**Track-mounted rotating transfer robot for large display glass**

**Who needs it and why**
- Display factories move bare sheets of 2940 x 3370 x 0.5 mm between cassettes and process stations on both sides of an aisle.
- The robot carries two sheets at once, on two forks that move independently, so that it can swap a finished sheet for a new one in one visit.

**What it must do**
- Payload: 12.4 kg on each fork.
- Travel: at least 5.4 m, at 2.5 m/s.
- Turning: 80 degrees/s, facing stations on both sides.
- Transfer height: 1.7 to 5.0 m above the floor with either fork, rising at 0.7 m/s.
- Fork stroke: at least 5.0 m, reaching 3.5 m/s.
- Duty: one exchange a minute, and 20,000 hours before a major lift overhaul.

**What it must fit**
- Station supports leave six lanes for the fork, 510 mm apart and 120 mm wide.
- Track footprint: within 9.3 x 4.0 m.
- Height: 7.0 m at most, and 5.1 m with the forks lowered, to pass under air ducts.
- Mass: 8,000 kg at most.
- Supply: 400 V three-phase. The floor takes M20 anchors.

**Environment and safety**
- Clean room with air flowing downward. No cables in the open past the supply inlet, and particles are drawn away from the glass.
- Fenced cell. Losing power, or the link between motor and lifting gear, must not drop the forks.
- Running into the end of the track at full speed must be absorbed.

**Business**
- 30 robots a year. Premium product: uptime counts for more than price.
- We are a builder of large automation equipment, with our own machining, sheet metal, welding, painting, printing and assembly, and suppliers for castings, forgings, plastics, composites, gears, electronics and heat treatment.

## Design

**What the brief turns into**

A sheet weighs 2.94 x 3.37 x 0.0005 m x 2500 kg/m3 = 12.4 kg, so the load is small. Its size and the long reach set the design. I estimate the moving mass at 4,300 kg, of which the arm support, both arms and two sheets make 795 kg and the moving lift stage 767 kg.

**Getting a 2.94 m sheet past the mast**

1. *The column stands beside the glass.* A drawn-in fork brings its sheet back over the turning axis, so a central column would be in the way. Two columns with the sheet between them would need two synchronised lifts. I take one column, with its side 1500 mm from the axis. Half a sheet is 1470 mm, which leaves 30 mm, or 26 mm at the hatch screws.

2. *The lift has two stages.* With a single fixed mast and the lower fork at 5.0 m, the arm support's upper guides end at 5.55 m. Buffer and roof bring the mast to 5.64 m, over the 5.1 m limit. Two stages of 2.07 m each keep the lowered robot at 4.58 m.

3. *The arms fold.* Telescopic slides would need several long guides close to the glass. Two 1480 mm links give 2 x 1480 x (sin 68° + sin 75°) = 5.6 m. The upper arm hangs from its base and the lower one stands on its own, so the two sheets lie only about 100 mm apart.

**Holding an off-centre load**

4. *Turning joint.* I estimate a tilting moment of 36 kN m at rest and 77 kN m with travel and turn at peak. A cross-roller ring rated at 200 kN m takes it, beside a hollow cycloidal reducer.

5. *Track.* Feet 1745 mm out on the end beams give a restoring moment of 6,700 kg x 9.81 x 1.745 m = 115 kN m, and floor anchors add to it. With the moment on the diagonal, the worst rail block sees about 77/2 x √(1/0.99² + 1/1.47²) = 47 kN and 12 kN of weight, or 59 kN of its 116 kN.

6. *End stops.* At 2.5 m/s the robot holds ½ x 4,300 x 2.5² = 13.4 kJ. Two 18 kJ absorbers stand at each end.

**Five motors, six motions**

7. *Travel.* A 10:1 gearbox turns a 160 mm pinion on a rack: 2.5 m/s takes 2,984 rpm of the motor's 3,000. The drive gives 4.1 kN rated and 10.3 kN peak.

8. *Turn.* The overall ratio is 52 x 110/30 = 191, so 80 degrees/s takes 2,540 rpm. Rated torque is 5.3 kN m.

9. *Lift.* One motor drives both stages through 2:1 belts and 50 x 16 ball screws.
   - The load is (767 + 2 x 795) x 9.81 = 23 kN, against 33.9 kN rated up to 200 mm/s a stage.
   - 350 mm/s a stage needs 1,312 rpm at the screws. The column's screw has 3,017 mm free. Even clamped at both ends its critical speed would be 21.9 x 44 x 10⁷/3017² = 1,060 rpm, so it stands still and its nut turns.
   - The stage's screw has 2,338 mm free and a critical speed of 1,763 rpm, so it may turn. Paired bearings clamp both its ends.
   - The nut and the stage screw each have a brake, of 60 and 32 N m, against 39 and 20 N m of load without friction. They hold the forks if a belt breaks.

10. *Arms.* Separate motors at the elbow and wrist would add mass far out. One motor in each base drives all three joints through belts and hollow reducers at 1:2:1, which keeps the fork straight. It turns 238 times for one turn of the shoulder, so 75 degrees/s takes 2,975 rpm.
    - Wrist: tines, tips and sheet give 84 kg m x 9.81 = 820 N m, against 1.1 kN m.
    - Shoulder: (82 x 2.86 + 55 x 2.14 + 95 x 0.71) x 9.81 + 820 = 4.9 kN m, against 6.5 kN m.
    - Elbow: (82 x 1.43 + 55 x 0.71) x 9.81 + 820 = 2.4 kN m, against 2.9 kN m.

**Forks that enter six lanes**

11. Each fork has six carbon-fibre tines, 90 mm wide at 510 mm pitch, which leaves 15 mm on each side of a lane. They thin toward the tips and rise by 9 mm against their sag. Ten rows of dry-adhesive pads, at most 410 mm apart, hold the sheet. Shims under the roots level the tips.

**Cables that roll, twist or coil**

12. Drag chains have a radius of 100 mm, over seven diameters of the thickest 13 mm cable. Up the turning axis the cables twist by 165° over 567 mm, or 291 degrees/m, and robot cable for 360 is specified. In the arm joints the fork's cable lies in a loose coil on a reel, and bends instead of twisting.

13. An open drag chain and loose leads would lie bare between the track's covers. The track's chain is therefore fully closed, 44 mm high, and its fixed run passes 68 mm under the carriage. A steel duct with a lid takes its leads under the side beam. Cables also cross gaps of 5 to 20 mm between beam, column, stage and arm support. A sleeve in the column's foot, a frame round the opening in the stage's back and two sleeves in the arm support close these; the frame runs just under 4 mm from the column.

**Making 30 a year**

- Carriage (ductile iron), turning base (grey iron), and arm support, bases and links (aluminium A356): sand castings with milled seats. Thirty sets don't pay for dies.
- Track, column and stage: sawn tube and cut or folded plate, welded. Rail seats are milled after welding, so distortion doesn't reach the rails. The long ones go to a supplier with a long-bed mill.
- Covers: folded stainless sheet. Lids, motor hood and column fronts: aluminium. The leads' duct: folded and welded steel sheet.
- Cable reels: sintered PA12, with catches and channel in one piece.
- Bought: motors, reducers, rails, ball screws, belts, brakes, chains, absorbers, carbon tubes.

**Assembly and service**

1. Weld and splice the track, hang the leads' duct under it and level it; fit rails, rack and absorbers.
2. Build carriage, turning joint, turning base with its beam, and travel drive together, and set them on the rail blocks.
3. Fit the turning motor, then bolt on the column from inside the beam.
4. Lower in the stage, then the arm support with its bases.
5. Build each arm outward from the shoulder, then add its fork, squared at the wrist pulley.
6. Close the covers.

The lift and arm motors and their belts are reached through hatches and lids. Changing a lift block or an arm base takes a crane.

**Check against the brief**

| Target | Verdict |
|---|---|
| Two sheets, 12.4 kg each | Met at rest by the joint ratings; tine sag to be tested |
| Six lanes, 120 mm wide | Met in width: 90 mm tines leave 15 mm a side; sway at full reach to be worked out |
| Travel 5.4 m, 2.5 m/s | Met: 6.0 m; 2.5 m/s except in the last 1.12 m at each end, which is held to 1.5 m/s |
| Both sides, 80 degrees/s | Met: 330 degrees of turn |
| Transfer height 1.7 to 5.0 m | Met: 1.53 to 5.57 m with either fork |
| Rise 0.7 m/s | Speed met; motor heating to be tested |
| Stroke 5.0 m, 3.5 m/s | Met: 5.6 m, 3.9 m/s |
| One exchange a minute | Not shown: its time and the motors' heating must be worked out |
| Footprint 9.3 x 4.0 m | Met: 8.38 x 3.61 m |
| Height 7.0 m, lowered 5.1 m | Met: 6.36 m and 4.58 m |
| 8,000 kg | Likely by both estimates, but not shown: 6,700 kg from robots of this size, and about 7,250 kg as the sum of the pieces, only 9% under; to be weighed |
| 400 V, M20 anchors | Met; the cabinet with the drives is not part of this design |
| No dropped forks | Holding met: 60 and 32 N m against 39 and 20; the drop before the brakes grip is to be worked out and tested |
| End impact | Energy met: 13.4 kJ of 36 kJ; but with the forks raised, the jolt of about 2 g overloads the turning ring, as below; its effect on the forks is to be tested |
| Cables inside | Met: closed chain and lidded duct in the track, and a sleeve or frame at each gap |
| Particles | To be tested: fans draw downward, but the four rail slots stay open |
| 20,000 hours | Met by estimate for the screw: a 75 kN ball screw in the column would last 17,000 to 18,500 hours, and 75 x ∛(20,000/17,000) = 79 kN is the least that will do. The hours are an estimate, so I order 90 kN, which gives 17,000 x (90/75)³ = 29,400 hours. That takes 1.2^(1/0.86) = 1.24 times the turns of balls, or 156 mm of nut where 75 kN takes 126 mm; the driven nut is 204 mm long. Lift guides, bearings and belts still need their own sums |
| Premium cost, uptime first | Not costed; failure rates and repair times not worked out |

**Weak spots still open**

- Peak torque exceeds the reducers' ratings: 824 N m against 450 in travel, 13 kN m against 8.8 in turn, 2.7 kN m against 1.9 at the shoulder. The suppliers must confirm these short peaks, or the drives are limited.
- Rising at full speed takes 23 kN x 0.35 m/s = 8.1 kW, and with friction about 9 kW from a 7.5 kW motor, which suits short moves only. If its rms torque over an exchange exceeds the rating, it needs a larger motor.
- At the bottom of the lift, the drawn-in lower link is 76 mm above the turning base's hood. Each stage may overrun by 38 mm at most; whether its 75 mm buffers stop it within that from full speed has to be checked. If they don't, the lift stops must be taller.
- At 2 g, raised arms and stage load the turning ring with (795 x 5.1 + 767 x 3.9) x 20.8 = 147 kN m. The column adds about 40 and the tilt at rest 36, so with the column pointing along the track some 220 kN m meet the ring's 200. It needs longer absorbers or a larger ring.
- If the mains fail, the lift brake stops the forks with up to 0.7 g. At full reach that puts 1.4, 4.0 and 8.4 kN m on wrist, elbow and shoulder, over their ratings. Their supplier must allow it, or the brake must be softer.

design.py (build123d, millimetres) builds the pieces and their assembly, and ends with product, the parts list, where each made piece names the folder of its shop programs. Its other words: bodies: what moves as one, the first standing still; joins: how the copies of a body hold; joints: a tree, each at 0 in the pose drawn; stops: copies that meet at the end of a range; couples: gears, screws, belts and cables; cables: drawn only; order: each copy with the way it comes from, and how far; show: about six seconds of the product at work; slings: cloth or cord fast to two bodies; yearly: how many are made in a year; spec: the ratings, loads, sizes and flows of such a product; turn: leaves its place by turning; drives: what moves each axis; tools: tool points with their payload. Part 1 of 6:

FILE: design.py
"""Track-mounted dual-arm robot for 2940 x 3370 display glass: travel, turn, two-stage lift, two folding arms."""

import math
from collections import namedtuple
from contextlib import contextmanager
from functools import cache

from build123d import *


# ---- Pose and ranges
AXIS_X = 1570  # the turning axis, from the track's middle
TRAVEL = (-2925, 3075)
TURN = (-255, 75)  # 165 each way from along the track, to face stations on both sides
SHOULDER_POSE = {"upper": 65.5, "lower": -66.5}  # forward from the folded arm
SHOULDER_RANGE = (-68, 75)  # a stroke of 5600

# ---- Stock and fits
SKIN, PANEL, LID_T, STRIP, PLATE, HEAVY, SLAB = 1.52, 2.28, 3.04, 4.76, 12.7, 19.05, 31.75
SEAT_T = 19  # a rail's seat, as milled after welding
DRAFT, CORE_DRAFT, STOCK, PRINT = 1, 2, 4, 60  # castings: degrees, machining stock, length of core prints
SPIGOT, PLAY, LEAD_IN = 3, 0.04, 0.5  # depth of a register, clearance off its shaft, chamfer at its mouth
PRESS = 0.015  # interference of a pressed bearing ring
PIN_L, PIN_ROOM, PIN_OVER = 30, 0.5, 0.01  # locating pins: length, room to the floors of the two blind holes that shut each in, middle of the m6 band
PITCH = {3: 0.5, 4: 0.7, 5: 0.8, 6: 1, 8: 1.25, 10: 1.5, 12: 1.75, 16: 2, 20: 2.5}
CLEAR = {3: 3.4, 4: 4.5, 5: 5.5, 6: 6.6, 8: 9, 10: 11, 12: 13.5, 16: 17.5}
SPOT = {8: 15, 10: 18, 12: 20, 16: 25}  # counterbores and spot faces
KEY = {22: (6, 2.8), 30: (8, 3.3), 35: (10, 3.3), 40: (12, 3.3), 42: (12, 3.3), 80: (22, 5.4)}  # DIN 6885: width (key h9, hub JS9), depth in the hub

# ---- Bought units
Guide = namedtuple("Guide", "rail_w rail_h pitch screw sink height gap width body flange length steel along across hole")
TRACK_GUIDE = Guide(45, 38, 105, 12, 17, 60, 9.5, 120, 86, 22, 171, 129, 80, 100, 12)  # ISO 12090 size 45
LIFT_GUIDE = Guide(34, 29, 80, 8, 12, 48, 7.5, 100, 68, 18, 138, 106, 62, 82, 8.5)  # ISO 12090 size 35
Motor = namedtuple("Motor", "square flange spigot circle screw stator brake shaft shaft_l hub end_screw")
AXIS_MOTOR = Motor(180, 18, 114.3, 200, 12, 210, 55, 35, 79, 34, 12)
LIFT_MOTOR = Motor(180, 18, 114.3, 200, 12, 270, 55, 42, 113, 72, 12)
ARM_MOTOR = Motor(130, 12, 110, 145, 8, 125, 38, 22, 50, 26, 8)
ENCODER_D, ENCODER_L, MOTOR_PLUG = 90, 32, 26
Reducer = namedtuple("Reducer", "d bore case_h case_circle case_screw case_n carrier_d height circle screw n hollow ratio play")
TURN_GEAR = Reducer(570, 440, 114, 540, 12, 24, 400, 128, 330, 16, 24, 96, 52, 0.2)
SHOULDER_GEAR = Reducer(256, 212, 94, 236, 10, 12, 190, 110, 150, 12, 8, 46, 119, 0.1)
ELBOW_GEAR = Reducer(220, 178, 80, 200, 10, 8, 160, 96, 125, 12, 8, 46, 59, 0.1)
WRIST_GEAR = Reducer(170, 136, 56, 154, 8, 8, 120, 70, 90, 10, 8, 46, 59, 0.1)
SLEW_BORE, SLEW_PITCH, SLEW_H, SLEW_STEP, SLEW_ROLLER, SLEW_GAP, SLEW_PILOT, SLEW_SINK = 290, 470, 75, 14, 30, 4, 490, 13
ABSORBER_D, ABSORBER_L, ABSORBER_BODY, ABSORBER_STROKE, ABSORBER_NUT = 64, 450, 241, 150, (76, 9.5)
BRAKE_D, BRAKE_H, BRAKE_FOOT, BRAKE_CIRCLE, BRAKE_HUB = 150, 95, 30, 134, (42, 82)  # safety brakes; the hub's ends from the mounting face
BAND_W, BAND_T, CASSETTE, BAND_BAR = 220, 0.5, (250, 50, 50), (180, 16)  # roll-up band over the nut slot
BELT_PITCH, BELT_BACK, BELT_LAND = 8, 1.55, 0.69  # HTD 8M
BOX = (120, 80, 55)  # junction boxes
BOX_SCREWS = [(0, -48), (0, 48)]
POWER_BOX = (240, 160, 58)
POWER_BOX_SCREWS = [(x, y) for x in (-90, 90) for y in (-88, 88)]
END_L, END_T, END_PLAY, END_EAR = 40, 4, 0.5, 14  # brackets at the drag chains' moving ends
CONNECTORS = {"Connector": (4, 0), "Turn connector": (4, 70), "Arm connector": (7, 150), "Travel connector": (4, 230)}  # power pins, angle of the key
LEADS = [(13, 10), (12, 8), (11, 12), (12, 8)]  # the power and the signal cable of each connector
FAN, FAN_PITCH, FAN_H = 120, 105, 38
BUFFER_D, BUFFER_H = 75, 75
SWITCH_L, SWITCH_GAP = 70, 2  # set to half of the switching distance, and locked
BUSH_WALL, COUPLER_L, CLIP_H = 1.5, 90, 12  # cable bushes; in-line couplers; a clipped cable's middle over its wall

# ---- Track
TRACK_END, TRACK_HALF, COVER_IN, COVER_TOP, COVER_LOW, COVER_LIP = 4050, 980, 570, 520, 100, 440
COVER_PITCH, SEAM = 1870, 2
COVER_XS = [(k - 1.5) * COVER_PITCH for k in range(4)]
COVER_MID = (TRACK_HALF + COVER_IN) / 2
HOOD_L = TRACK_END - 2 * COVER_PITCH
HOOD_SKIRT = 160  # the inner skirt ends higher than the outer one
STAY_SPAN, STAY_W, STAY_T, STAY_SCREW_Y, STAY_SCREW_Z = 1440, 100, 6.35, COVER_MID, 300
FOOT_XS = [-3720 + 1000 * k for k in range(8)]
TIE_XS, SPLICE_X = (-1360, 3730), -1050
FOOT_Z, FOOT_W, FOOT_IN, FOOT_OUT = 16, 280, 120, 130
JACKS = [(-105, 75), (105, 75)]
INNER_JACKS, JACK_EDGE = [(-135, -90), (135, -90)], 30  # under the cover, next to the side beam, whose load they take
JACK_PLATE_X, JACK_PLATE_W, JACK_PLATE_SPAN = 3900, 100, 306  # carries the long beam's end past its last foot
ANCHOR, ANCHOR_D = (0, 75), 22  # for an M20 floor anchor, which is set on site
GUSSET_W, GUSSET_H, GUSSET_ROOT, GUSSET_TIP = 110, 470, 115, 32
CROSS, TIE, BEAM = (203.2, 50.8, 9.525), (63.5, 50.8, 4.76), (254, 152.4, 9.525)  # tubes: width, height, wall
CROSS_Z = FOOT_Z + HEAVY
BEAM_Z = CROSS_Z + CROSS[1]
BEAM_TOP = BEAM_Z + BEAM[1]
RAIL_Y = 737
BEAM_IN = RAIL_Y - BEAM[0] / 2
SHORT_BEAM, LONG_BEAM = TRACK_END + SPLICE_X - HEAVY, TRACK_END - SPLICE_X - HEAVY
SPLICE_BOLTS = [(y, z) for y in (-155, 155) for z in (12, 62)]
SPLICE_DOWELS = [(y, 37) for y in (-155, 155)]
END_BEAM, END_BEAM_L, END_BEAM_Z, OUTRIGGER_Y = (120.65, 120.65, 6.35), 3600, 215, 1745
END_BOLT_YS, END_PLATE_TOP = (-705, -590, 590, 705), 280
STOP_X, STOP_W, STOP_Z, STOP_OVER = 3810, 130, 370, 55  # under the end hoods
OVERRUN = 15  # from the end of travel to the shock absorbers
TRACK_RAIL_ENDS, TRACK_SEAT_W, SEAT_EDGE = (-3780, 3780), 101.6, 5  # rails and rack lie against a milled edge
RAIL_Z = BEAM_TOP + SEAT_T
RACK_MODULE, PINION_TEETH, RACK_ENDS, RACK_W, RACK_PITCH_H, RACK_SCREW_H = 4, 40, (-3570, 3150), 39, 35, 12
RACK_X, RACK_L = sum(RACK_ENDS) / 2, RACK_ENDS[1] - RACK_ENDS[0]
RACK_SEAT_W, RACK_SEAT_T, RACK_SCREW_PITCH = 31.75, 12.5, 210
INLET_X, INLET_Z, INLET = 665, 155, (590, 90)
SOCKET_XS = [(k - 1.5) * 130 for k in range(4)]
EARTH_X, UNDER_BEAM = SOCKET_XS[0] + 70, 55  # the earth screw in the side beam; the leads pass under the beam
INLET_SCREWS, INLET_Y, INLET_POST_D = [(-262, 0), (262, 0)], TRACK_HALF + 1, 25.4
GREASE_HATCH_X, SIGHT_X, GREASE_HATCH = -3390, -2980, 130
CHAIN_Y, CHAIN_X, CHAIN_R, CHAIN_H, CHAIN_W = -380, 750, 100, 44, 120
TRAY_W, TRAY_H, TRAY_L, CHAIN_LUG, CHAIN_SPARE, TRAY_GAP = 140, 50, 1575, 40, 170, 310  # the spare travel covers the absorbers' stroke
DOG = (1300, 38.1, 25.4)
DUCT_XS, DUCT_YS, DUCT_ZS, DUCT_TAB = (-217, 41, 221), (-932, -625, -312), (41, 108, 126), 30  # the leads' duct; x from the inlet's middle
DUCT_OUTER, DUCT_INNER, DUCT_LID_SCREWS = [(-202, 125), (206, 125)], [(-202, 112), (26, 112)], [(-180, 148), (0, 148)]

# ---- Carriage, about the turning axis
DECK_X, DECK_HALF, DECK_LOW, DECK_TOP, DECK_PARTING = (-745, 595), 545, 200, 425, 403
CEILING, HUB_CEILING, RIB = DECK_PARTING, 392, 22
BAY_XS, BAY_YS = [-734, -600, -229, 229, 440, 575], [-525, -229, 229, 525]  # a rib stands behind each lug
BLOCK_XS, LUG_W, LUG_IN, LUG_OUT, LUG_SINK = (-570, 420), 150, RAIL_Y - 70, RAIL_Y + 68, 16
LUG_Z = RAIL_Z + TRACK_GUIDE.height
DRUM_R, WELL_R, PEDESTAL_TOP, WELL_Z = 325, 300, 598, 431
DRIVE_X, DRIVE_Y, DRIVE_Z, DRIVE_PAD_Z = -380, 470, 305, 395  # the travel gearbox's flange
GEARBOX, GEARBOX_L, GEARBOX_SPIGOT, GEARBOX_CIRCLE, PINION_BORE = 140, 200, 130, 165, 40
PINION_HUB, PINION_L, PINION_BLEND = 80, 70, 2  # the hub points away from the gearbox and takes the whole key
DRIVE_PLATE, DRIVE_SCREW_XS = (220, 175, 25), (-90, -30, 30, 90)
RACK_Y = BEAM_IN - RACK_SEAT_T - RACK_W
RACK_Z = DRIVE_Z - RACK_MODULE * PINION_TEETH / 2 - RACK_PITCH_H
OILER, CARRIAGE_BOX = (BLOCK_XS[0] + 50, 578), (-40, CHAIN_Y)
TRAVEL_SWITCHES = [(-635, 222), (485, 222)]  # one on a dog marks the slow zone, both the end of travel
TURN_SWITCH, TURN_OVERRUN = (250, 225), 3  # radius and angle; degrees past the range at which a dog stands over it
CLAMP_D = 6.6
CLAMP_HOLES = [(x, y) for x in (-665, 500) for y in (-150, 440)]  # hold the casting while it is milled
PLUG_ANGLE, DRAIN_Z, DRUM_PLUG_Z = 195, 452, 770

# ---- Turning base, x along its beam
SKEW, BASE_L, BASE_LOW, BASE_STEP, BASE_TOP, HOOD_X = 7, 1170, 606, 842, 1090, 45
BASE_WALL, BASE_END, BASE_FLOOR, BASE_BORE, BASE_PAD = 14, 40, 675, 506, 130
CAP_XS, CAP_D, PORT_X, PORT_D, RIM = (490, 950), 150, 900, 250, 15
SLEW_Z = WELL_Z - SPIGOT
TURN_Z = SLEW_Z + SLEW_H - SPIGOT + TURN_GEAR.height
TURN_MODULE, TURN_PINION, CENTRE_GEAR, TURN_FACE = 2, 30, 110, 30
TURN_OFFSET = TURN_MODULE * (TURN_PINION + CENTRE_GEAR) / 2
HOUSING_D, HOUSING_H, HOUSING_BORE, HOUSING_ROOM, HOUSING_CIRCLE, HOUSING_SINK = 492, 96, 370, 62, 468, 40
CENTRE_BEARING, TURN_TUBE = (90, 115, 13), (69.85, 63.5, 290)  # 6818; outside, bore, length
TUBE_PLAY, PINION_WAY, GREASE_OUTLET = 0.15, 72, (-120, -120)
DRUM_SCREW_R, VENT_X, VENT_D = 311, -170, 80
FOOT_MID = 105  # the column foot's middle, across the beam
FOOT_BOLTS = [(FOOT_MID + y, z) for y in (-165, -55, 55, 165) for z in (695, 1020)]
FOOT_DOWELS = [(FOOT_MID, 695), (FOOT_MID, 1020)]
FOOT_WASHER = (17, 30, 9.5)  # a spherical pair under each head, on the cast wall
FOOT_SLEEVE = (190, 180, 25)  # outside, inside, reach across the gap into the beam's mouth
BASE_CLAMP_HOLES = [(x, y) for x in (380, 1080) for y in (-200, 200)]

# ---- Column and moving stage, each from the middle of its lower front edge
COLUMN_X, COLUMN_Z, MAST_W = 1845, 545, 690
STAGE_Y, STAGE_Z = -390, 1690
Mast = namedtuple("Mast", "depth height shell wall_y wall rail_z rail_l ribs")
COLUMN = Mast(500, 4000, 6.35, 175, 12.7, 245, 3680, (1200, 2600))
STAGE = Mast(380, 3400, 4.76, 165, 9.53, 90, 3200, (300, 2300))
LIFT_RAIL_X, SLOT_W, SLOT_END, LIFT_SEAT_W = 280, 46, 90, 50.8
FRONT_HALF, LIP_X = LIFT_RAIL_X - SLOT_W / 2, LIFT_RAIL_X + SLOT_W / 2
RIB_GAP = 0.8  # at each side of the plates that a folded shell slides over
ROOF_SCREW_XS = (-290, -100, 100, 290)
ROOF_RIB, ROOF_RIB_Y = (500, 88), 50  # under the column's roof, between the slot cap and the standing screw
HATCH, HATCH_Y, HATCH_ZS = (200, 320), 190, (825, 3275)
BOX_HATCH_Y, BOX_HATCH_Z = 340, 320
FOOT_LOW, FOOT_TOP, FOOT_BLEND, CHEEK, CHEEK_YS = 640, 1130, 60, 9.53, (18, 472)
WEB_ZS = (FOOT_LOW, FOOT_TOP - PLATE)  # a diaphragm in the column backs each web of the foot
FOOT_WAY, FOOT_WAY_AT, DIAPHRAGM_WAY = 140, (330, 310), 160  # cable ways
SCREW_X, SCREW_D, SCREW_LEAD, HANGER_STUD = -110, 50, 16, (24, 38)
LIFT_TEETH, LIFT_BELT_W, LIFT_CENTRES = (28, 56), 30, (207, 187)  # belts of 760 and 720
LIFT_ROLLERS = ((97, 66), (85, 68))  # along and across each belt, from the motor
ROLLER_D, ROLLER_W, ROLLER_HUB, THROW = 62, 34, 44, 8  # the throw takes up 6 of belt
LIFT_MOTOR_Y, SHELF_Z = 275, 885  # in the stage
SHELF_TOP = SHELF_Z + SLAB
SHELF_T, SHELF_R = 50.8, 10  # stiff enough to hold the driven nut square to its screw
SHELF_LOW = SHELF_TOP - SHELF_T
BAY_DEPTH = SHELF_T - SLAB
BELT_BAY, BELT_BAY_R = ((-198, 3), (-45, 335)), 85  # milled into the shelf from below, for the stage belt and its roller
SPACER_L = LIFT_MOTOR.hub / 2 - BAY_DEPTH
NUT_Y, SPINDLE_Y = LIFT_MOTOR_Y + LIFT_CENTRES[0], LIFT_MOTOR_Y - LIFT_CENTRES[1]
SHELF_END = NUT_Y + 75  # the lift switches see this edge
NUT_SEAT, NUT_CIRCLE, UNIT_SEAT, UNIT_CIRCLE, UNIT_H, UNIT_FLANGE = 112, 132, 96, 118, 50, 16
BALL_NUT_D, YOKE_CIRCLE, YOKE_T = 75, 93, 38.1  # DIN 69051 nut
TOP_RINGS, TOP_FLANGE, TOP_SINK, TOP_FLOAT = (35, 62, 76), 40, 7, 1.5  # the stage screw's upper support unit
TOP_STUD, TOP_RECESS = 11, (55, 14)  # the thread for its lock nut, and their room in the roof
NUT_SLOT, NUT_SLOT_ZS, FRONT_SPLIT = (-178, 22), (840, 3560), 1500  # a cap, the stage and a band that it draws up cover it
CASSETTE_Z, BAND_BAR_Z, BAND_SCREW_XS, CAP_SCREW_Y = 800, 660, (-70, 70), 30  # the band's ends in the column and on the stage
STEADY_Z, STOP, LIFT_STOP_L = 940, 76.2, 195  # the standing screw's lower end; the blocks under the lower buffers
LIFT_SWITCH_X, LIFT_SWITCH_LEAD = SCREW_X - 60, 10  # each trips 26 before its buffers
POST_X, INNER_POST_X, POST_FLATS, POST_ZS = 215, 70, 15.875, (120, 760, 1400, 1600, 2360, 3120, 3880)
FRONT_TUBE, AIR_WAY, AIR_WAYS = (50.8, 19.05, 1.5), (200, 50), [(-115, 57), (115, 57)]
MOTOR_HATCH, MOTOR_HATCH_AT, MOTOR_WAY, BELT_WAY = (200, 790), (266, 1075), (182, 520), (150, 165)  # in the stage's far side
STAGE_RISER_ZS, SUPPORT_RISER_ZS = (130, 1535), (-480, 455)
RISER_L, RISER_NECK, RISER_FOOT, RISER_SCREWS, RISER_SINK, YOKE_SCREWS = 140, 36, 22, (-42, 0, 42), 40, (32, 60)
RISER_PAD, PAD_PROUD = (190, 64, 25.4), 5  # let into the stage's back, and milled after welding
PAD_WEB_X, PAD_WEB_Z = 225, RISER_SCREWS[2] / 2  # a web's inner edge; it stands between two of its pad's threads
RISER_H = COLUMN.wall_y - SEAT_T - LIFT_GUIDE.height - STAGE_Y - STAGE.depth
RISER_ENDS = [STAGE_Z - COLUMN_Z + z + side * RISER_L / 2 for z, side in zip(STAGE_RISER_ZS, (-1, 1))]
LIFT = (HEAVY + LIFT_STOP_L + BUFFER_H - RISER_ENDS[0], COLUMN.height - HEAVY - BUFFER_H - RISER_ENDS[1])  # each stage, buffer to buffer
LOOP_X, LOOP_R, LOOP_H, LOOP_WS, LOOP_STRAIGHT = -12, 100, 26, (64, 36), 1120  # lift chains
COLUMN_LOOP, STAGE_LOOP = (104, 2170), (120, 1600)  # y and z of their fixed ends
YOKE_BACK, HANGER_L = STAGE_LOOP[0] - LOOP_WS[1] / 2 - END_PLAY - END_T - STRIP, 600
COLUMN_BOX, FAN_XS, FAN_Y = (60, 340), (-150, 150), 340
STAGE_BOX, STAGE_FAN, LEAD_WAY = (150, 1520), (100, 88), 22

# ---- Arm support, from the middle of its back; arms and forks as the lower one, z from between the forks
ARM_Z, SUPPORT_Y, ARM_T = 3285, -410, 298
SUPPORT_X, SUPPORT_HALF, SUPPORT_BEVEL = (-315, 330), 605, (155, 180)
SUPPORT_WALL, SUPPORT_BACK, SUPPORT_HATCH, SUPPORT_PARTING, BOX_LID = 12, 30, (420, 1000), -108, 176
SUPPORT_PLUGS, PLUG_D = [(55, 35), (55, -380)], 50
SUPPORT_WAY_ZS = (40, 80)  # cable holes in its back
BASE_REACH, HUB_Z = COLUMN_X + SUPPORT_X[0], (-760, -540)
BASE_OUTER = [(790, HUB_Z[0]), (1420, -SUPPORT_HALF)]  # corners of the arm base's outline
BASE_INNER = [(230, HUB_Z[1]), (600, -418), (1300, -215)]
SIDE_PORTS, SIDE_PLUG = [(690, -600), (1140, -445)], (300, -555)
ROOT_TOP, ROOT_WALL, ROOT_BOSS, ROOT_Z, ROOT_HOLE = -165, 12, 30, -385, 110
ROOT_BOLTS = [(y, ROOT_Z + z) for y in (-90, 90) for z in (-165, -55, 55, 165)]
ROOT_DOWELS = [(0, ROOT_Z - 165), (0, ROOT_Z + 165)]
ROOT_PIN_PROUD = 12
ARM_MOTOR_X, ARM_MOTOR_Z, MOTOR_PLATE = 659, -640, (140, 204, 9.53)
MOTOR_PLATE_SCREWS = [(x, y) for x in (-25, 25) for y in (-84, 84)]
LINK, LINK_WALL, LINK_EDGE = 1480, 10, 12
INNER_R, INNER_Z, OUTER_R, OUTER_Z = (160, 148), (-530, -270), (130, 112), (-260, -100)
BAR, BAR_L, BAR_Z = (215.9, 63.5, 6.35), 2680, -82.5
SHOULDER_SEAT = INNER_Z[0] + SPIGOT - SHOULDER_GEAR.height
ELBOW_SEAT = OUTER_Z[0] + SPIGOT - ELBOW_GEAR.height
WRIST_SEAT = BAR_Z - WRIST_GEAR.height
DECK, WRIST_DECK, LID_WALL = 22, 15, 11  # walls under the reducers and lids
LARGE_LID, SMALL_LID, LID_SINK = 250, 186, 3
SHAFT_HOLE, BASE_HOLE, HUB_HOLE, HUB_FACE = 60, 160, 100, 174  # the wider holes pass a back-facing cutter
BASE_BELT_Z, INNER_BELT_Z, OUTER_BELT_Z = -677, -410, -192
MOTOR_TEETH, LINK_TEETH, ARM_TEETH, WRIST_TEETH, ARM_BELT_W, INPUT_D = 22, 44, 26, 52, 20, 40
HUB_D, HUB_FLANGE, HUB_T, HUB_RECESS, HUB_CIRCLE, HUB_SLACK = 60, 100, 8, 54, 78, 11  # the wrist pulley sets by 3.7 degrees each way
PULLEY_L, SHAFT_STUB = ARM_BELT_W + 6, 6
IDLER_XS, IDLER_YS, IDLER, IDLER_POST_D = (1230, 230), (12, 18), (30, 72, 23.8), 38.1  # inner and outer link
IDLER_SLOTS, IDLER_GROOVE = ((4, 56), (5, 31)), (28.6, 1.6)  # take up 16 of the inner belt and 7.5 of the outer; DIN 471
COUPLERS = [(250, -100, HUB_Z[0] + LID_WALL + 1), (1260, -85, INNER_Z[0] + LID_WALL), (1260, -78, OUTER_Z[0] + LID_WALL)]
CLIPS = [(220, -85, INNER_Z[1] - LID_WALL), (115, -90, OUTER_Z[1] - LID_WALL)]
ARM_TUBE, TUBE_OVER, BRIDGE_SEATS = (25.4, 1.5), 26, {"Shoulder": 210, "Elbow": 150}
TUBE_BEARING, BRIDGE_LEGS = (25, 32, 4), {"Shoulder": 68, "Elbow": 42}  # 6705
TUBE_D, TUBE_BORE = TUBE_BEARING[0] - PLAY / 2, ARM_TUBE[0] - 2 * ARM_TUBE[1]
Reel = namedtuple("Reel", "d gap turns")
LINK_REEL, WRIST_REEL = Reel(180, 46, 4), Reel(150, 22.5, 1.5)  # each passes its lid's opening; the coil's turns with the arm folded
TRUNK_D, COIL_R, COIL_BEND, COIL_PLAY, TAIL_ANGLE = 8, 56, 25, 0.4, 10  # the fork's cable, its coil, the two bends into it, its way out
REEL_CORE, REEL_WALL, REEL_NECK, REEL_WINDOW, REEL_STEM = 87, 2.5, 11, 30, (TUBE_BORE - 0.3, 2, 23)  # the stem's diameter, wall and length
BARB_Z, BARB_H, BARB_HOLE, BARB_ARM = 18, 0.75, 5.5, (7, 21)  # two catches in the tube hold and clock a reel
SHOULDER_BRIDGE = SHOULDER_SEAT - DECK - BASE_BELT_Z + TUBE_OVER
ELBOW_BRIDGE = OUTER_BELT_Z + TUBE_OVER - OUTER_Z[0] - SPIGOT - DECK
TINE_XS = [(k - 2.5) * 510 for k in range(6)]
TINE_W, TINE_H, TINE_END_H, TINE_WALL, TINE_RISE = 90, 40, 28, 3, 9
TINE_BACK, TINE_ROOT, TINE_END, TIP_END, PLUG_L = 60, -160, -3250, -4200, 60
TIP = (38, 20, TINE_WALL)
TINE_SCREWS = [(x, y) for x in (-25, 25) for y in (-75, 35)]
MAIN_PAD_YS, END_PAD_Y, PAD_D, PAD_T, PIEZO_Y, SENSOR_Y = (-870, -1175, -2320, -3140), -4150, 34, 5, -260, -1125
PAD_YS, TIP_PAD_YS = (*MAIN_PAD_YS, -1555, -1940, -2730), (-3480, -3815, END_PAD_Y)  # 0.5 glass sags 1.2 between rows 410 apart
FILM_D, FILM_T = 30, 0.3  # the dry adhesive on each pad
PAD_STEM, SHIM, GLASS_Y = 5, 0.5, -2500  # the sheet's middle
WRIST_BLOCK, BLOCK_FLOOR, BLOCK_POCKET, BLOCK_POCKET_XS, CABLE_WAY = (260, 190, 50), 12, (52, 160, 12), (-92, 92), 13.5
WRIST_PIN_PROUD = 8  # two pins stand out of the crossbar, into the wrist reducer
TINE_WINDOW, WRIST_HOLE = (TINE_W + 8, BAR[1] - 2 * BAR[2], 3.5), 28
INSERT_WINDOW, INSERT_WINDOW_Y = (56, 76, 12), -20
SENSOR_BOX, BOX_POST_XS, LEAD_XS = (1270, 60, 45 + SKIN), (-600, -60, 600), (-440, 440)
BOARD, BOARD_X, BOARD_LIFT, AMPLIFIER_X = (170, 44, 1.6), 220, 8, -240
BOARD_PLUGS = {"trunk": -64, "amplifier": -50, "left": 52, "right": 66}
BOARD_LAMP = (21, -15)
FORK_EARTH_X = 70
BOARD_HOLES = [(x, y) for x in (-80, 0, 80) for y in (-17, 17)]

UP, DOWN, RIGHT, LEFT, BACK, FRONT = (0, 0, 1), (0, 0, -1), (1, 0, 0), (-1, 0, 0), (0, 1, 0), (0, -1, 0)
ABOVE, BELOW = (Align.CENTER, Align.CENTER, Align.MIN), (Align.CENTER, Align.CENTER, Align.MAX)
CUT = Mode.SUBTRACT


# ---- Patterns and features


def frame(origin, z, x=None):
    return Plane(origin=origin, x_dir=x or (BACK if abs(z[0]) == 1 else RIGHT), z_dir=z).location


def facing(way, level, spots):
    """Places on a face that looks along an axis; spots give the two other coordinates."""
    axis = [abs(v) for v in way].index(1)
    return [frame((*s[:axis], level, *s[axis:]), way) for s in spots]


def radial(angle, radius, z):
    return Rot(0, 0, angle) * frame((radius, 0, z), RIGHT)


def circle(d, n, x=0, y=0):
    return [(x + d / 2 * math.cos(a), y + d / 2 * math.sin(a)) for a in (math.tau * (k + 0.5) / n for k in range(n))]


def corners(w, h, x=0, y=0):
    return [(x + i * w / 2, y + j * h / 2) for i in (-1, 1) for j in (-1, 1)]


def row(length, pitch, y=0):
    return [((k + 0.5) * pitch - length / 2, y) for k in range(round(length / pitch))]


def lid_screws(d, x=0, y=0):
    return circle(d - RIM, 4 if d < SMALL_LID else 6, x, y)


def hatch_screws(size, x=0, y=0):
    return corners(size[0] - 24, size[1] - 24, x, y)


def block(xs, ys, zs, mode=Mode.ADD):
    with Locations((sum(xs) / 2, sum(ys) / 2, sum(zs) / 2)):
        Box(*(abs(b - a) for a, b in (xs, ys, zs)), mode=mode)


def disc(d, z0, z1, x=0, y=0, mode=Mode.ADD):
    with Locations((x, y, (z0 + z1) / 2)):
        Cylinder(d / 2, abs(z1 - z0), mode=mode)


def hexagon(flats, height):
    with BuildSketch() as shape:
        RegularPolygon(flats / 2, 6, major_radius=False)
    extrude(shape.sketch, height)


def drafted(places, d, length, mode=Mode.ADD, angle=CORE_DRAFT):
    with Locations(*places):
        Cone(d / 2, d / 2 - length * math.tan(math.radians(angle)), length, align=ABOVE, mode=mode)


def bore(places, d, depth):
    with Locations(*places):
        Cylinder(d / 2, depth, align=BELOW, mode=CUT)


def tapped(places, size, depth):
    """A blind thread, drilled three pitches deeper."""
    bore(places, size, depth)
    bore(places, round(size - PITCH[size], 1), depth + 3 * PITCH[size])


def bolt_holes(places, size, depth, sink):
    """Clearance holes from the face under the head, which is sunk into the piece."""
    bore(places, CLEAR[size], depth)
    bore([p * Pos(0, 0, sink) for p in places], SPOT[size], sink)


def register(places, d, depth):
    """An H7 seat with its lead-in."""
    bore(places, d, depth)
    with Locations(*places):
        Cone(d / 2 - LEAD_IN, d / 2, LEAD_IN, align=BELOW, mode=CUT)


def window(places, w, h, depth, r=10):
    for place in places:
        with BuildSketch(Plane(place)) as opening:
            RectangleRounded(w, h, r)
        extrude(opening.sketch, -depth, mode=CUT)


def outline(points, r=0, plane=Plane.XY):
    turning = sum(a[0] * b[1] - a[1] * b[0] for a, b in zip(points, points[1:] + points[:1]))
    with BuildSketch(plane) as shape:
        Polygon(*(points if turning > 0 else points[::-1]), align=None)
        if r:
            fillet(shape.vertices(), r)
    return shape.sketch


def oblong(xs, ys, r=0, plane=Plane.XY):
    return outline([(xs[0], ys[0]), (xs[1], ys[0]), (xs[1], ys[1]), (xs[0], ys[1])], r, plane)


def folded(points, t, r, plane=Plane.XY):
    """The section of a bent sheet that lies left of the points, with inside radius r."""
    path = [Vector(*p) for p in points]
    ways = [(b - a).normalized() for a, b in zip(path, path[1:])]
    lefts = [Vector(-w.Y, w.X) for w in ways]
    other = [p + (a + b) * (t / (1 + a.dot(b))) for p, a, b in zip(path, lefts[:1] + lefts, lefts + lefts[-1:])]
    with BuildSketch(plane) as section:
        Polygon(*path, *other[::-1], align=None)
        for k in range(1, len(path) - 1):
            outer, inner = (path[k], other[k]) if ways[k - 1].cross(ways[k]).Z > 0 else (other[k], path[k])
            fillet(section.vertices().sort_by_distance(inner)[0], r)
            fillet(section.vertices().sort_by_distance(outer)[0], r + t)
    return section.sketch


def tube(size, length):
    """A rectangular tube along x, about its middle."""
    w, h, wall = size
    with BuildSketch(Plane.YZ) as section:
        RectangleRounded(w, h, 1.5 * wall)
        RectangleRounded(w - 2 * wall, h - 2 * wall, wall / 2, mode=CUT)
    extrude(section.sketch, length / 2, both=True)


def keyed_bore(d, z0, z1):
    disc(d, z0, z1, mode=CUT)
    block((0, d / 2 + KEY[d][1]), (-KEY[d][0] / 2, KEY[d][0] / 2), (z0, z1), CUT)


def keyed_shaft(d, z0, z1):
    half = (KEY[d][0] - PLAY) / 2
    disc(d - PLAY / 2, z0, z1)
    block((d / 2 - 4, d / 2 + KEY[d][1] - 0.3), (-half, half), (min(z0, z1) + 1, max(z0, z1) - 1))


def gear_teeth(module, teeth):
    """A 20 degree involute wheel with one tooth on x and a backlash of 0.05 module."""
    pressure, pitch_r = math.radians(20), module * teeth / 2
    base_r, root_r, tip_r = pitch_r * math.cos(pressure), pitch_r - 1.25 * module, pitch_r + module
    start_r = max(base_r, root_r)

    def flank(k, side, r):
        roll = math.acos(min(base_r / r, 1))
        half = (math.pi / 2 - 0.05) / teeth + math.tan(pressure) - pressure - math.tan(roll) + roll
        return Vector(r, 0).rotate(Axis.Z, math.degrees(math.tau * k / teeth + side * half))

    edges = []
    for k in range(teeth):
        for side in (-1, 1):
            edges.append(Edge.make_three_point_arc(*(flank(k, side, r) for r in (start_r, (start_r + tip_r) / 2, tip_r))))
            if start_r > root_r:
                edges.append(Edge.make_line(flank(k, side, root_r), flank(k, side, start_r)))
        edges += [Edge.make_line(flank(k, -1, tip_r), flank(k, 1, tip_r)), Edge.make_line(flank(k, 1, root_r), flank(k + 1, -1, root_r))]
    return Face(Wire(edges))


# ---- Track


def make_short_beam():
    with BuildPart() as beam:
        tube(BEAM, SHORT_BEAM)
    return beam.part


def make_long_beam():
    with BuildPart() as beam:
        tube(BEAM, LONG_BEAM)
    return beam.part


def make_inlet_beam():
    x, z = INLET_X - TRACK_END + LONG_BEAM / 2, INLET_Z - BEAM_Z - BEAM[1] / 2
    with BuildPart() as beam:
        tube(BEAM, LONG_BEAM)
        bore(facing(FRONT, -BEAM[0] / 2, [(x + EARTH_X, z)]), 8, BEAM[2])
        bore(facing(FRONT, -BEAM[0] / 2, [(x + u, z + v - INLET_Z) for u, v in DUCT_OUTER]), 6, BEAM[2])
        bore(facing(BACK, BEAM[0] / 2, [(x + u, z + v - INLET_Z) for u, v in DUCT_INNER + DUCT_LID_SCREWS]), 6, BEAM[2])
    return beam.part


def make_cross_member():
    with BuildPart() as member:
        tube(CROSS, 2 * TRACK_HALF)
    return member.part


def make_tie():
    with BuildPart() as tie:
        tube(TIE, 2 * RAIL_Y + BEAM[0])
    return tie.part


def make_splice_flange():
    half, ear, top = BEAM[0] / 2 - 1, BEAM[0] / 2 + 56, BEAM[1] - 1
    side = [(ear, -16), (ear, 90), (half, 90), (half, top)]  # the ears pass under the rack
    with BuildPart() as flange:
        extrude(outline(side + [(-x, y) for x, y in side[::-1]], 8), HEAVY)
        bore(facing(UP, HEAVY, SPLICE_BOLTS), CLEAR[16], HEAVY)
        bore(facing(DOWN, 0, SPLICE_DOWELS), 12, 13)
    return flange.part


def make_foot_plate():
    ear_x, ear_y = (v + JACK_EDGE for v in INNER_JACKS[1])
    side = [(ear_x, -FOOT_IN), (ear_x, ear_y), (FOOT_W / 2, ear_y + ear_x - FOOT_W / 2), (FOOT_W / 2, FOOT_OUT)]
    with BuildPart() as plate:
        extrude(outline(side + [(-x, y) for x, y in side[::-1]], 20), HEAVY)
        bore(facing(UP, HEAVY, JACKS + INNER_JACKS), 20, HEAVY)
        bore(facing(UP, HEAVY, [ANCHOR]), ANCHOR_D, HEAVY)
    return plate.part


END_JACKS = [(0, side * JACK_PLATE_SPAN / 2) for side in (-1, 1)]


def make_jack_plate():
    with BuildPart() as plate:
        with BuildSketch():
            RectangleRounded(JACK_PLATE_W, JACK_PLATE_SPAN + 2 * JACK_EDGE, 20)
        extrude(amount=HEAVY)
        bore(facing(UP, HEAVY, END_JACKS), 20, HEAVY)
    return plate.part


def make_gusset():
    half = GUSSET_W / 2
    with BuildPart() as gusset:
        extrude(folded([(-half, GUSSET_ROOT), (-half, 0), (half, 0), (half, GUSSET_ROOT)], STRIP, 6), GUSSET_H)
        slope = outline([(GUSSET_ROOT, 30), (GUSSET_ROOT, GUSSET_H), (GUSSET_TIP, GUSSET_H)], plane=Plane.YZ)
        extrude(slope, GUSSET_W, both=True, mode=CUT)
    return gusset.part


def three_lengths(ends):
    """Middle and length of bars that part at the splice: one on the short beam and two on the long one."""
    cuts = [ends[0], SPLICE_X, (SPLICE_X + ends[1]) / 2, ends[1]]
    return [((a + b) / 2, b - a) for a, b in zip(cuts, cuts[1:])]


(LEFT_RAIL, *TRACK_RAILS), (LEFT_RACK, *RACKS) = three_lengths(TRACK_RAIL_ENDS), three_lengths(RACK_ENDS)


def seat_bar(length, w, t, pitch, screw, edge):
    """What is screwed to it is pushed against the raised edge, which lies that far from the holes."""
    with BuildPart() as bar:
        Box(length, w, t, align=ABOVE)
        block((-length / 2, length / 2), (-w / 2, -edge), (t, t + SEAT_EDGE))
        bore(facing(UP, t, row(length, pitch)), screw, t)
    return bar.part


def rail_seat(length, w, g):
    return seat_bar(length, w, SEAT_T, g.pitch, g.screw, g.rail_w / 2)


def rack_seat(length):
    return seat_bar(length, RACK_SEAT_W, RACK_SEAT_T, RACK_SCREW_PITCH, 8, RACK_SCREW_H)


def make_track_rail_seat():
    return rail_seat(TRACK_RAILS[0][1], TRACK_SEAT_W, TRACK_GUIDE)


def make_left_rail_seat():
    return rail_seat(LEFT_RAIL[1], TRACK_SEAT_W, TRACK_GUIDE)


def make_rack_seat():
    return rack_seat(RACKS[0][1])


def make_left_rack_seat():
    return rack_seat(LEFT_RACK[1])


def make_end_plate():
    with BuildPart() as plate:
        extrude(oblong((-TRACK_HALF, TRACK_HALF), (BEAM_Z - 10, END_PLATE_TOP), 5), HEAVY)
        bore(facing(UP, HEAVY, [(y, END_BEAM_Z) for y in END_BOLT_YS]), 16, HEAVY)
    return plate.part


def make_end_beam():
    w, h, wall = END_BEAM
    with BuildPart() as beam:
        tube(END_BEAM, END_BEAM_L)
        bore(facing(FRONT, -w / 2, [(y, 0) for y in END_BOLT_YS]), CLEAR[16], w)
        bore(facing(FRONT, -w / 2, [(y, 0) for y in END_BOLT_YS]), SPOT[16], wall)  # the heads pass the outer wall
        bore(facing(DOWN, -h / 2, [(-OUTRIGGER_Y, 0), (OUTRIGGER_Y, 0)]), 16, wall)
    return beam.part


def make_end_beam_cap():
    with BuildPart() as cap:
        with BuildSketch():
            RectangleRounded(END_BEAM[0] - 6, END_BEAM[1] - 6, 7)
        extrude(amount=STRIP)
    return cap.part


def make_stop_block():
    """Holds a shock absorber in line with the carriage's lug."""
    with BuildPart() as stop:
        extrude(oblong((-STOP_W / 2, STOP_W / 2), (0, STOP_Z + STOP_OVER - BEAM_TOP), 4), SLAB)
        disc(ABSORBER_D + 2, 0, SLAB, 0, STOP_Z - BEAM_TOP, CUT)
    return stop.part


def make_stop_gusset():
    length, height = TRACK_END - STOP_X - SLAB - 10, STOP_Z + 30 - BEAM_TOP
    with BuildPart() as gusset:
        extrude(outline([(0, 0), (length, 0), (length, 15), (15, height), (0, height)]), PLATE)
    return gusset.part


def make_inlet_post():
    length = INLET_Y - RAIL_Y - BEAM[0] / 2
    with BuildPart() as post:
        disc(INLET_POST_D, 0, length)
        tapped([Pos(0, 0, length)], 6, 12)
    return post.part


def make_lift_stop():
    with BuildPart() as stop:
        Box(STOP, STOP, LIFT_STOP_L, align=ABOVE)
        tapped([Pos(0, 0, LIFT_STOP_L)], 12, 24)
    return stop.part


def make_switch_dog():
    with BuildPart() as dog:
        Box(*DOG)
    return dog.part


TRAY_SCREWS = [(CHAIN_LUG / 2, y) for y in (-40, 40)]


def make_chain_tray():
    half = TRAY_W / 2
    with BuildPart() as tray:
        extrude(folded([(-half, TRAY_H), (-half, 0), (half, 0), (half, TRAY_H)], PANEL, 3, Plane.YZ), TRAY_L)
        bore(facing(UP, PANEL, TRAY_SCREWS), CLEAR[6], PANEL)
    return tray.part


def make_lead_duct():
    """Hangs from the side beam, which shuts it there. The leads drop in behind the connectors, and leave for the drag chain."""
    (x0, x1, x2), (y0, y1, y2), (low, rim, top) = DUCT_XS, DUCT_YS, DUCT_ZS
    t, front, back = PANEL, -RAIL_Y - BEAM[0] / 2, -BEAM_IN
    with BuildPart() as duct:
        for s, mode in ((0, Mode.ADD), (t, CUT)):
            plan = [(x0 + s, y0 + s), (x2 - s, y0 + s), (x2 - s, y1 - s), (x1 - s, y1 - s), (x1 - s, y2 - s), (x0 + s, y2 - s)]
            extrude(outline(plan, plane=Plane.XY.offset(low + s)), top - low, mode=mode)
        block((x0 - 1, x2 + 1), (front - 0.5, back + 0.5), (BEAM_Z - 0.5, top + 1), CUT)
        block((x0 - 1, x2 + 1), (y0 - 1, front), (rim, top + 1), CUT)
        block((x1 - 5, x1 + 1), (CHAIN_Y - 60, CHAIN_Y + 60), (BEAM_Z + 6, top + 1), CUT)  # the leads' way out
        for y, xs, high in ((front - t, (x0, x2 - DUCT_TAB), rim + 30), (back, (x0, x1 - DUCT_TAB), top)):
            for x in xs:
                block((x, x + DUCT_TAB), (y, y + t), (BEAM_Z, high))
        bore(facing(FRONT, front - t, DUCT_OUTER), CLEAR[6], t)
        bore(facing(BACK, back + t, DUCT_INNER), CLEAR[6], t)
    return duct.part


def make_duct_lid():
    """Its tongue covers the leads as far as the drag chain's first link."""
    (x0, x1, _), edge, top = DUCT_XS, DUCT_YS[2], DUCT_ZS[2]
    with BuildPart() as cover:
        extrude(folded([(-BEAM_IN, top + 36), (-BEAM_IN, top), (edge, top)], PANEL, 3, Plane.YZ.offset(x0)), x1 - x0)
        block((x1 - 1, CHAIN_X - INLET_X - 2), (CHAIN_Y - 60, CHAIN_Y + 60), (top, top + PANEL))
        bore(facing(BACK, PANEL - BEAM_IN, DUCT_LID_SCREWS), CLEAR[6], PANEL)
    return cover.part


def cover_screws(xs, under=0):
    return facing(UP, COVER_TOP - under, [(x, STAY_SCREW_Y) for x in xs]) + facing(BACK, TRACK_HALF - under, [(x, STAY_SCREW_Z) for x in xs])


def make_cover_stay():
    y, z = TRACK_HALF - SKIN, COVER_TOP - SKIN
    with BuildPart() as stay:
        extrude(folded([(RAIL_Y + 70, BEAM_TOP), (y, BEAM_TOP), (y, z), (COVER_MID - 40, z)], STAY_T, 8, Plane.YZ), STAY_W / 2, both=True)
        for side in (-1, 1):  # the arm narrows over the guide blocks' screws
            notch = [(20, COVER_IN), (20, COVER_MID + 40), (STAY_W / 2, y - 40), (STAY_W / 2, COVER_IN)]
            extrude(outline([(side * u, v) for u, v in notch], plane=Plane.XY.offset(z)), -STAY_T, mode=CUT)
        bore(cover_screws([0], SKIN), 6, STAY_T)
    return stay.part


@cache
def make_track_cover():
    section = [(TRACK_HALF, COVER_LOW), (TRACK_HALF, COVER_TOP), (COVER_IN, COVER_TOP), (COVER_IN, COVER_LIP)]
    with BuildPart() as cover:
        extrude(folded(section, SKIN, 2, Plane.YZ), (COVER_PITCH - SEAM) / 2, both=True)
        bore(cover_screws([-STAY_SPAN / 2, STAY_SPAN / 2]), 7, SKIN)
    return cover.part


def make_inlet_cover():
    """A notch behind the connector plate lets it lift off with the leads in place."""
    x, half = COVER_XS[2] - INLET_X, INLET[0] / 2 - 18
    with BuildPart() as cover:
        add(make_track_cover())
        window(facing(BACK, TRACK_HALF, [(x, COVER_LOW)]), 2 * half, 2 * (INLET_Z + 30 - COVER_LOW), SKIN)
    return cover.part


def make_service_cover():
    x = GREASE_HATCH_X - COVER_XS[0]
    with BuildPart() as cover:
        add(make_track_cover())
        window([Pos(x, COVER_MID, COVER_TOP)], GREASE_HATCH - 44, GREASE_HATCH - 44, SKIN)
        bore(facing(UP, COVER_TOP, hatch_screws((GREASE_HATCH, GREASE_HATCH), x, COVER_MID)), 6.4, SKIN)  # for clinch nuts
        bore([Pos(SIGHT_X - COVER_XS[0], COVER_MID, COVER_TOP)], VENT_D, SKIN)
    return cover.part


def make_right_end_hood():
    half, bend = (TRACK_HALF - COVER_IN) / 2, SKIN + 2
    with BuildPart() as hood:
        extrude(folded([(half, COVER_LOW), (half, COVER_TOP), (-half, COVER_TOP), (-half, HOOD_SKIRT)], SKIN, 2, Plane.YZ), HOOD_L - bend - 1)
        extrude(folded([(HOOD_L, END_PLATE_TOP - 6), (HOOD_L, COVER_TOP), (0, COVER_TOP)], SKIN, 2, Plane.XZ), half - bend - 1, both=True)
        bore([Pos(HOOD_L / 2, 0, COVER_TOP)], 7, SKIN)
        bore(facing(BACK, half, [(HOOD_L / 2, STAY_SCREW_Z)]), 7, SKIN)
    return hood.part


def make_left_end_hood():
    with BuildPart() as hood:
        add(make_right_end_hood())
        mirror(about=Plane.XZ, mode=Mode.REPLACE)
    return hood.part


def hatch(size, spots=None):
    with BuildPart() as panel:
        with BuildSketch():
            RectangleRounded(*size, 8)
        extrude(amount=SKIN)
        bore(facing(UP, SKIN, spots or hatch_screws(size)), CLEAR[5], SKIN)
    return panel.part


def make_grease_hatch():
    return hatch((GREASE_HATCH, GREASE_HATCH))


def make_connector_plate():
    with BuildPart() as plate:
        with BuildSketch():
            RectangleRounded(*INLET, 6)
        extrude(amount=STRIP)
        bore(facing(UP, STRIP, [(x, 0) for x in SOCKET_XS]), 40.5, STRIP)
        bore(facing(UP, STRIP, INLET_SCREWS), CLEAR[6], STRIP)
    return plate.part


# ---- Carriage and turning base

BLOCK_SCREWS = [s for x in BLOCK_XS for y in (-RAIL_Y, RAIL_Y) for s in corners(TRACK_GUIDE.along, TRACK_GUIDE.across, x, y)]
DRIVE_SCREWS = [(DRIVE_X + x, DRIVE_Y + DRIVE_PLATE[2] / 2) for x in DRIVE_SCREW_XS]
CARRIAGE_BOX_SCREWS = [(CARRIAGE_BOX[0] + x, CARRIAGE_BOX[1] + y) for x, y in POWER_BOX_SCREWS]
CHAIN_Z = BEAM_Z + PANEL + CHAIN_H / 2 + CHAIN_R
TRACK_END_AT = Pos(DECK_X[1], CHAIN_Y, DECK_PARTING) * Rot(0, DRAFT, 0) * Pos(0, 0, CHAIN_Z + CHAIN_R - DECK_PARTING)
TRACK_END_SCREWS = [(y, 50) for _, y in TRAY_SCREWS]

def on_turn_switch(turned, z):
    """The place of the turning switch, or of what stands over it once the robot has turned so far."""
    return Rot(0, 0, TURN_SWITCH[1] - turned) * Pos(TURN_SWITCH[0], 0, z)


def bay(xs, ys, top):
    with BuildPart() as sand:
        extrude(oblong(xs, ys, 20, Plane.XY.offset(DECK_LOW)), top - DECK_LOW, taper=1.5)
        fillet(sand.edges().group_by(Axis.Z)[-1], 10)
    return sand.part


@cache
def carriage_casting():
    parting = Plane.XY.offset(DECK_PARTING)
    between = lambda walls: [(a + RIB / 2, b - RIB / 2) for a, b in zip(walls, walls[1:])]
    with BuildPart() as casting:
        deck = oblong(DECK_X, (-DECK_HALF, DECK_HALF), 20, parting)
        lugs = [oblong((x - LUG_W / 2, x + LUG_W / 2), (-LUG_OUT, LUG_OUT), 20, parting) for x in BLOCK_XS]
        for plan in (deck, *lugs):
            extrude(plan, DECK_TOP - DECK_PARTING, taper=DRAFT)
        fillet(casting.edges().group_by(Axis.Z)[-1], 4)
        extrude(deck, DECK_LOW - DECK_PARTING, taper=DRAFT)
        for lug in lugs:
            extrude(lug, LUG_Z - STOCK - DECK_PARTING, taper=DRAFT)
        drafted([Pos(0, 0, DECK_TOP)], 2 * DRUM_R, PEDESTAL_TOP - DECK_TOP, angle=DRAFT)
        fillet([e for e in casting.edges().filter_by(GeomType.CIRCLE) if abs(e.radius - DRUM_R) < 0.01], 10)
        drafted(facing(DOWN, PEDESTAL_TOP, [(0, 0)]), 2 * WELL_R, PEDESTAL_TOP - WELL_Z, CUT)
        fillet(casting.edges().filter_by(GeomType.CIRCLE).filter_by_position(Axis.Z, WELL_Z - 0.01, WELL_Z + 0.01), 6)
        drafted(facing(DOWN, WELL_Z, [(0, 0)]), TURN_GEAR.hollow, WELL_Z - HUB_CEILING, CUT)
        bays = [(xs, ys) for xs in between(BAY_XS) for ys in between(BAY_YS[::3] if xs[0] < DRIVE_X < xs[1] else BAY_YS)]
        bays += [((x - 28, x + 28), (side * DECK_HALF, side * (LUG_OUT - 14))) for x in BLOCK_XS for side in (-1, 1)]
        add([bay(xs, ys, HUB_CEILING if sum(xs) == sum(ys) == 0 else CEILING) for xs, ys in bays], mode=CUT)
        # Arches for the drag chain, the cables and the gearbox's nose
        add(bay((DECK_X[0] - 60, DECK_X[1] + 60), (CHAIN_Y - 72, CHAIN_Y + 72), 343), mode=CUT)
        add(bay((-70, 70), (BAY_YS[1] - 60, BAY_YS[1] + 60), 340), mode=CUT)
        add(bay((DRIVE_X - 50, DRIVE_X + 50), (DRIVE_Y, DECK_HALF + 60), 343), mode=CUT)
        pad = oblong((DRIVE_X - 108, DRIVE_X + 108), (DRIVE_Y - 5, DRIVE_Y + 26), 8, Plane.XY.offset(CEILING))
        extrude(pad, DRIVE_PAD_Z - STOCK - CEILING, taper=10)
    return casting.part


def make_carriage():
    with BuildPart() as carriage:
        add(carriage_casting())
        for side in (-1, 1):  # seats of the guide blocks
            block(DECK_X, (side * LUG_IN, side * (LUG_OUT + 5)), (DECK_LOW, LUG_Z), CUT)
        block((DRIVE_X - 110, DRIVE_X + 110), (DRIVE_Y - 7, DRIVE_Y + 27), (DRIVE_Z, DRIVE_PAD_Z), CUT)
        register([Pos(0, 0, WELL_Z)], SLEW_PITCH - SLEW_GAP, SPIGOT)
        bolt_holes(facing(DOWN, HUB_CEILING + 1, circle(TURN_GEAR.circle, TURN_GEAR.n)), TURN_GEAR.screw, 40, 1)
        bolt_holes(facing(UP, DECK_TOP - LUG_SINK, BLOCK_SCREWS), 12, DECK_TOP - LUG_Z, LUG_SINK)
        bolt_holes(facing(UP, DECK_TOP - 13, DRIVE_SCREWS), 12, 20, 13)
        bore(facing(UP, DECK_TOP, CLAMP_HOLES), CLAMP_D, RIB)
        tapped(facing(DOWN, CEILING, CARRIAGE_BOX_SCREWS), 5, 12)
        tapped(facing(DOWN, LUG_Z - STOCK, [OILER]), 12, 18)
        bore(facing(FRONT, -DECK_HALF, TRAVEL_SWITCHES) + [on_turn_switch(0, WELL_Z)], 12, 40)
        tapped([TRACK_END_AT * s for s in facing(RIGHT, 0, TRACK_END_SCREWS)], 6, 13)  # the drag chain's moving end
        bore([radial(PLUG_ANGLE, DRUM_R, DRAIN_Z)], 20, 40)
    return carriage.part


def make_gearbox_plate():
    w, h, t = DRIVE_PLATE
    top = DRIVE_PAD_Z - DRIVE_Z
    with BuildPart() as plate:
        extrude(oblong((-w / 2, w / 2), (top - h, top), 4), t)
        register(facing(DOWN, 0, [(0, 0)]), GEARBOX_SPIGOT, t)
        bore(facing(UP, t, circle(GEARBOX_CIRCLE, 4)), CLEAR[12], t)
        tapped(facing(BACK, top, [(x, t / 2) for x in DRIVE_SCREW_XS]), 12, 18)
    return plate.part


def pinion(module, teeth, width, shaft):
    with BuildPart() as wheel:
        extrude(gear_teeth(module, teeth), width, dir=UP)
        keyed_bore(shaft, 0, width)
        register(facing(DOWN, 0, [(0, 0)]), shaft, width)
    return wheel.part


def make_travel_pinion():
    with BuildPart() as wheel:
        add(pinion(RACK_MODULE, PINION_TEETH, RACK_W - 1, PINION_BORE))
        disc(PINION_HUB, RACK_W - 1, PINION_L)
        chamfer([e for e in wheel.edges().filter_by(GeomType.CIRCLE) if abs(e.radius - PINION_HUB / 2) < 0.01], PINION_BLEND)
        keyed_bore(PINION_BORE, 0, PINION_L)
    return wheel.part


def make_turn_pinion():
    return pinion(TURN_MODULE, TURN_PINION, AXIS_MOTOR.hub, AXIS_MOTOR.shaft)


def base_plan(start):
    with BuildSketch(Plane.XY.offset(BASE_STEP)) as plan:
        add(oblong((start, BASE_L + STOCK + 4), (-DRUM_R, DRUM_R)))
        fillet(plan.vertices().group_by(Axis.X)[-1], 25)
        if not start:
            Circle(DRUM_R)
    return plan.sketch


@cache
def turning_base_body():
    with BuildPart() as body:
        extrude(base_plan(HOOD_X), BASE_TOP - BASE_STEP, taper=DRAFT)
        extrude(base_plan(0), BASE_LOW - BASE_STEP, taper=DRAFT)
        fillet(body.edges().group_by(Axis.Z)[0], 10)
        fillet(body.edges().group_by(Axis.Z)[-1], 4)
    return body.part


@cache
def turning_base_core():
    inside = DRUM_R - BASE_WALL - 4
    with BuildPart() as core:
        block((WELL_R + BASE_WALL, BASE_L - BASE_END), (-inside, inside), (BASE_LOW + BASE_WALL, BASE_TOP - BASE_WALL))
        block((200, 400), (-inside, inside), (BASE_LOW + BASE_WALL, BASE_TOP - BASE_WALL))
        disc(2 * (WELL_R + 20), BASE_LOW, BASE_TOP, mode=CUT)
        fillet(core.edges(), 12)
        disc(2 * WELL_R, BASE_FLOOR, BASE_STEP)
        fillet(core.edges().filter_by_position(Axis.Z, BASE_FLOOR - 0.01, BASE_FLOOR + 0.01), 6)
        drafted([Pos(0, 0, BASE_STEP)], 2 * WELL_R, BASE_TOP + PRINT - BASE_STEP, angle=DRAFT)
        drafted(facing(DOWN, BASE_FLOOR, [(0, 0)]), BASE_BORE, BASE_FLOOR - BASE_LOW + PRINT)
        extrude(oblong((-210, 210), (740, 940), 40, Plane.YZ), 400)  # cable way from the drum into the beam
        drafted(facing(UP, BASE_TOP - BASE_WALL, [(x, 0) for x in CAP_XS]), CAP_D - 2 * RIM, BASE_WALL + PRINT)
        drafted(facing(RIGHT, BASE_L - BASE_END, [(FOOT_MID, BASE_STEP)]), 200, BASE_END + PRINT)
        for way in (FRONT, BACK):
            drafted(facing(way, way[1] * inside, [(PORT_X, BASE_STEP)]), PORT_D - 2 * RIM, 20)
            drafted(facing(way, way[1] * (DRUM_R - LID_SINK), [(PORT_X, BASE_STEP)]), PORT_D + 4, PRINT)
    return core.part


DRUM_SCREWS = [s for s in circle(2 * DRUM_SCREW_R, 8) if s[0] < 0]
HOOD_SCREWS = [s for s in circle(2 * DRUM_SCREW_R, 8) if s[0] > 0]
PORTS = [frame((PORT_X, way[1] * (DRUM_R - LID_SINK), BASE_STEP), way) for way in (FRONT, BACK)]


def make_turning_base():
    with BuildPart() as base:
        add(turning_base_body())
        add(turning_base_core(), mode=CUT)
        for zs in ((BASE_LOW, BASE_LOW + BASE_PAD), (BASE_TOP - BASE_PAD, BASE_TOP)):  # seats of the column's foot
            block((BASE_L, BASE_L + 20), (-DRUM_R, DRUM_R), zs, CUT)
        register(facing(DOWN, BASE_LOW, [(0, 0)]), TURN_GEAR.d, TURN_Z - BASE_LOW)
        tapped(facing(DOWN, TURN_Z, circle(TURN_GEAR.case_circle, TURN_GEAR.case_n)), TURN_GEAR.case_screw, 31)
        bore(facing(RIGHT, BASE_L, FOOT_BOLTS), CLEAR[16], BASE_END)
        bore(facing(RIGHT, BASE_L, FOOT_DOWELS), 12, 20)
        tapped(facing(UP, BASE_STEP, DRUM_SCREWS) + facing(UP, BASE_TOP, HOOD_SCREWS), 5, 12)
        bore(facing(UP, BASE_TOP, [s for x in CAP_XS for s in lid_screws(CAP_D, x)]), 5, BASE_WALL)
        bore([port * Pos(s) for port in PORTS for s in lid_screws(PORT_D)], 5, 2 * BASE_WALL)
        bore(facing(UP, BASE_TOP, BASE_CLAMP_HOLES), CLAMP_D, BASE_TOP - BASE_LOW)
        bore([radial(PLUG_ANGLE - SKEW, DRUM_R, DRUM_PLUG_Z)], 20, 40)
    return base.part


def make_gear_housing():
    with BuildPart() as housing:
        disc(HOUSING_D, 0, HOUSING_H)
        disc(TURN_GEAR.bore - TURN_GEAR.play, -SPIGOT, 0)
        chamfer(housing.edges().group_by(Axis.Z)[0], LEAD_IN)
        disc(HOUSING_BORE, -SPIGOT, HOUSING_ROOM, mode=CUT)
        register(facing(DOWN, HOUSING_ROOM, [(0, 0)]), CENTRE_BEARING[1] - PRESS, CENTRE_BEARING[2])
        disc(CENTRE_BEARING[1] - 10, HOUSING_ROOM, HOUSING_ROOM + CENTRE_BEARING[2] + 2, mode=CUT)
        register([Pos(0, 0, HOUSING_H)], TURN_TUBE[0] + TUBE_PLAY, HOUSING_H)
        register([Pos(TURN_OFFSET, 0, HOUSING_H)], AXIS_MOTOR.spigot, SPIGOT + 2)
        bore([Pos(TURN_OFFSET, 0, HOUSING_H)], PINION_WAY, HOUSING_H - HOUSING_ROOM)
        bore([Pos(VENT_X, 0, HOUSING_H)], 10, HOUSING_H - HOUSING_ROOM)  # grease goes in under the hood's plug
        bore([Pos(*GREASE_OUTLET, HOUSING_H)], 20, HOUSING_H - HOUSING_ROOM)
        tapped(facing(UP, HOUSING_H, circle(AXIS_MOTOR.circle, 4, TURN_OFFSET)), AXIS_MOTOR.screw, 20)
        bolt_holes(facing(UP, HOUSING_H - HOUSING_SINK, circle(HOUSING_CIRCLE, 6)), 8, HOUSING_H, HOUSING_SINK)
    return housing.part


def make_turn_cable_tube():
    d, hole, length = TURN_TUBE
    with BuildPart() as pipe:
        disc(d - 0.15, -length, 0)
        disc(hole, -length, 0, mode=CUT)
    return pipe.part
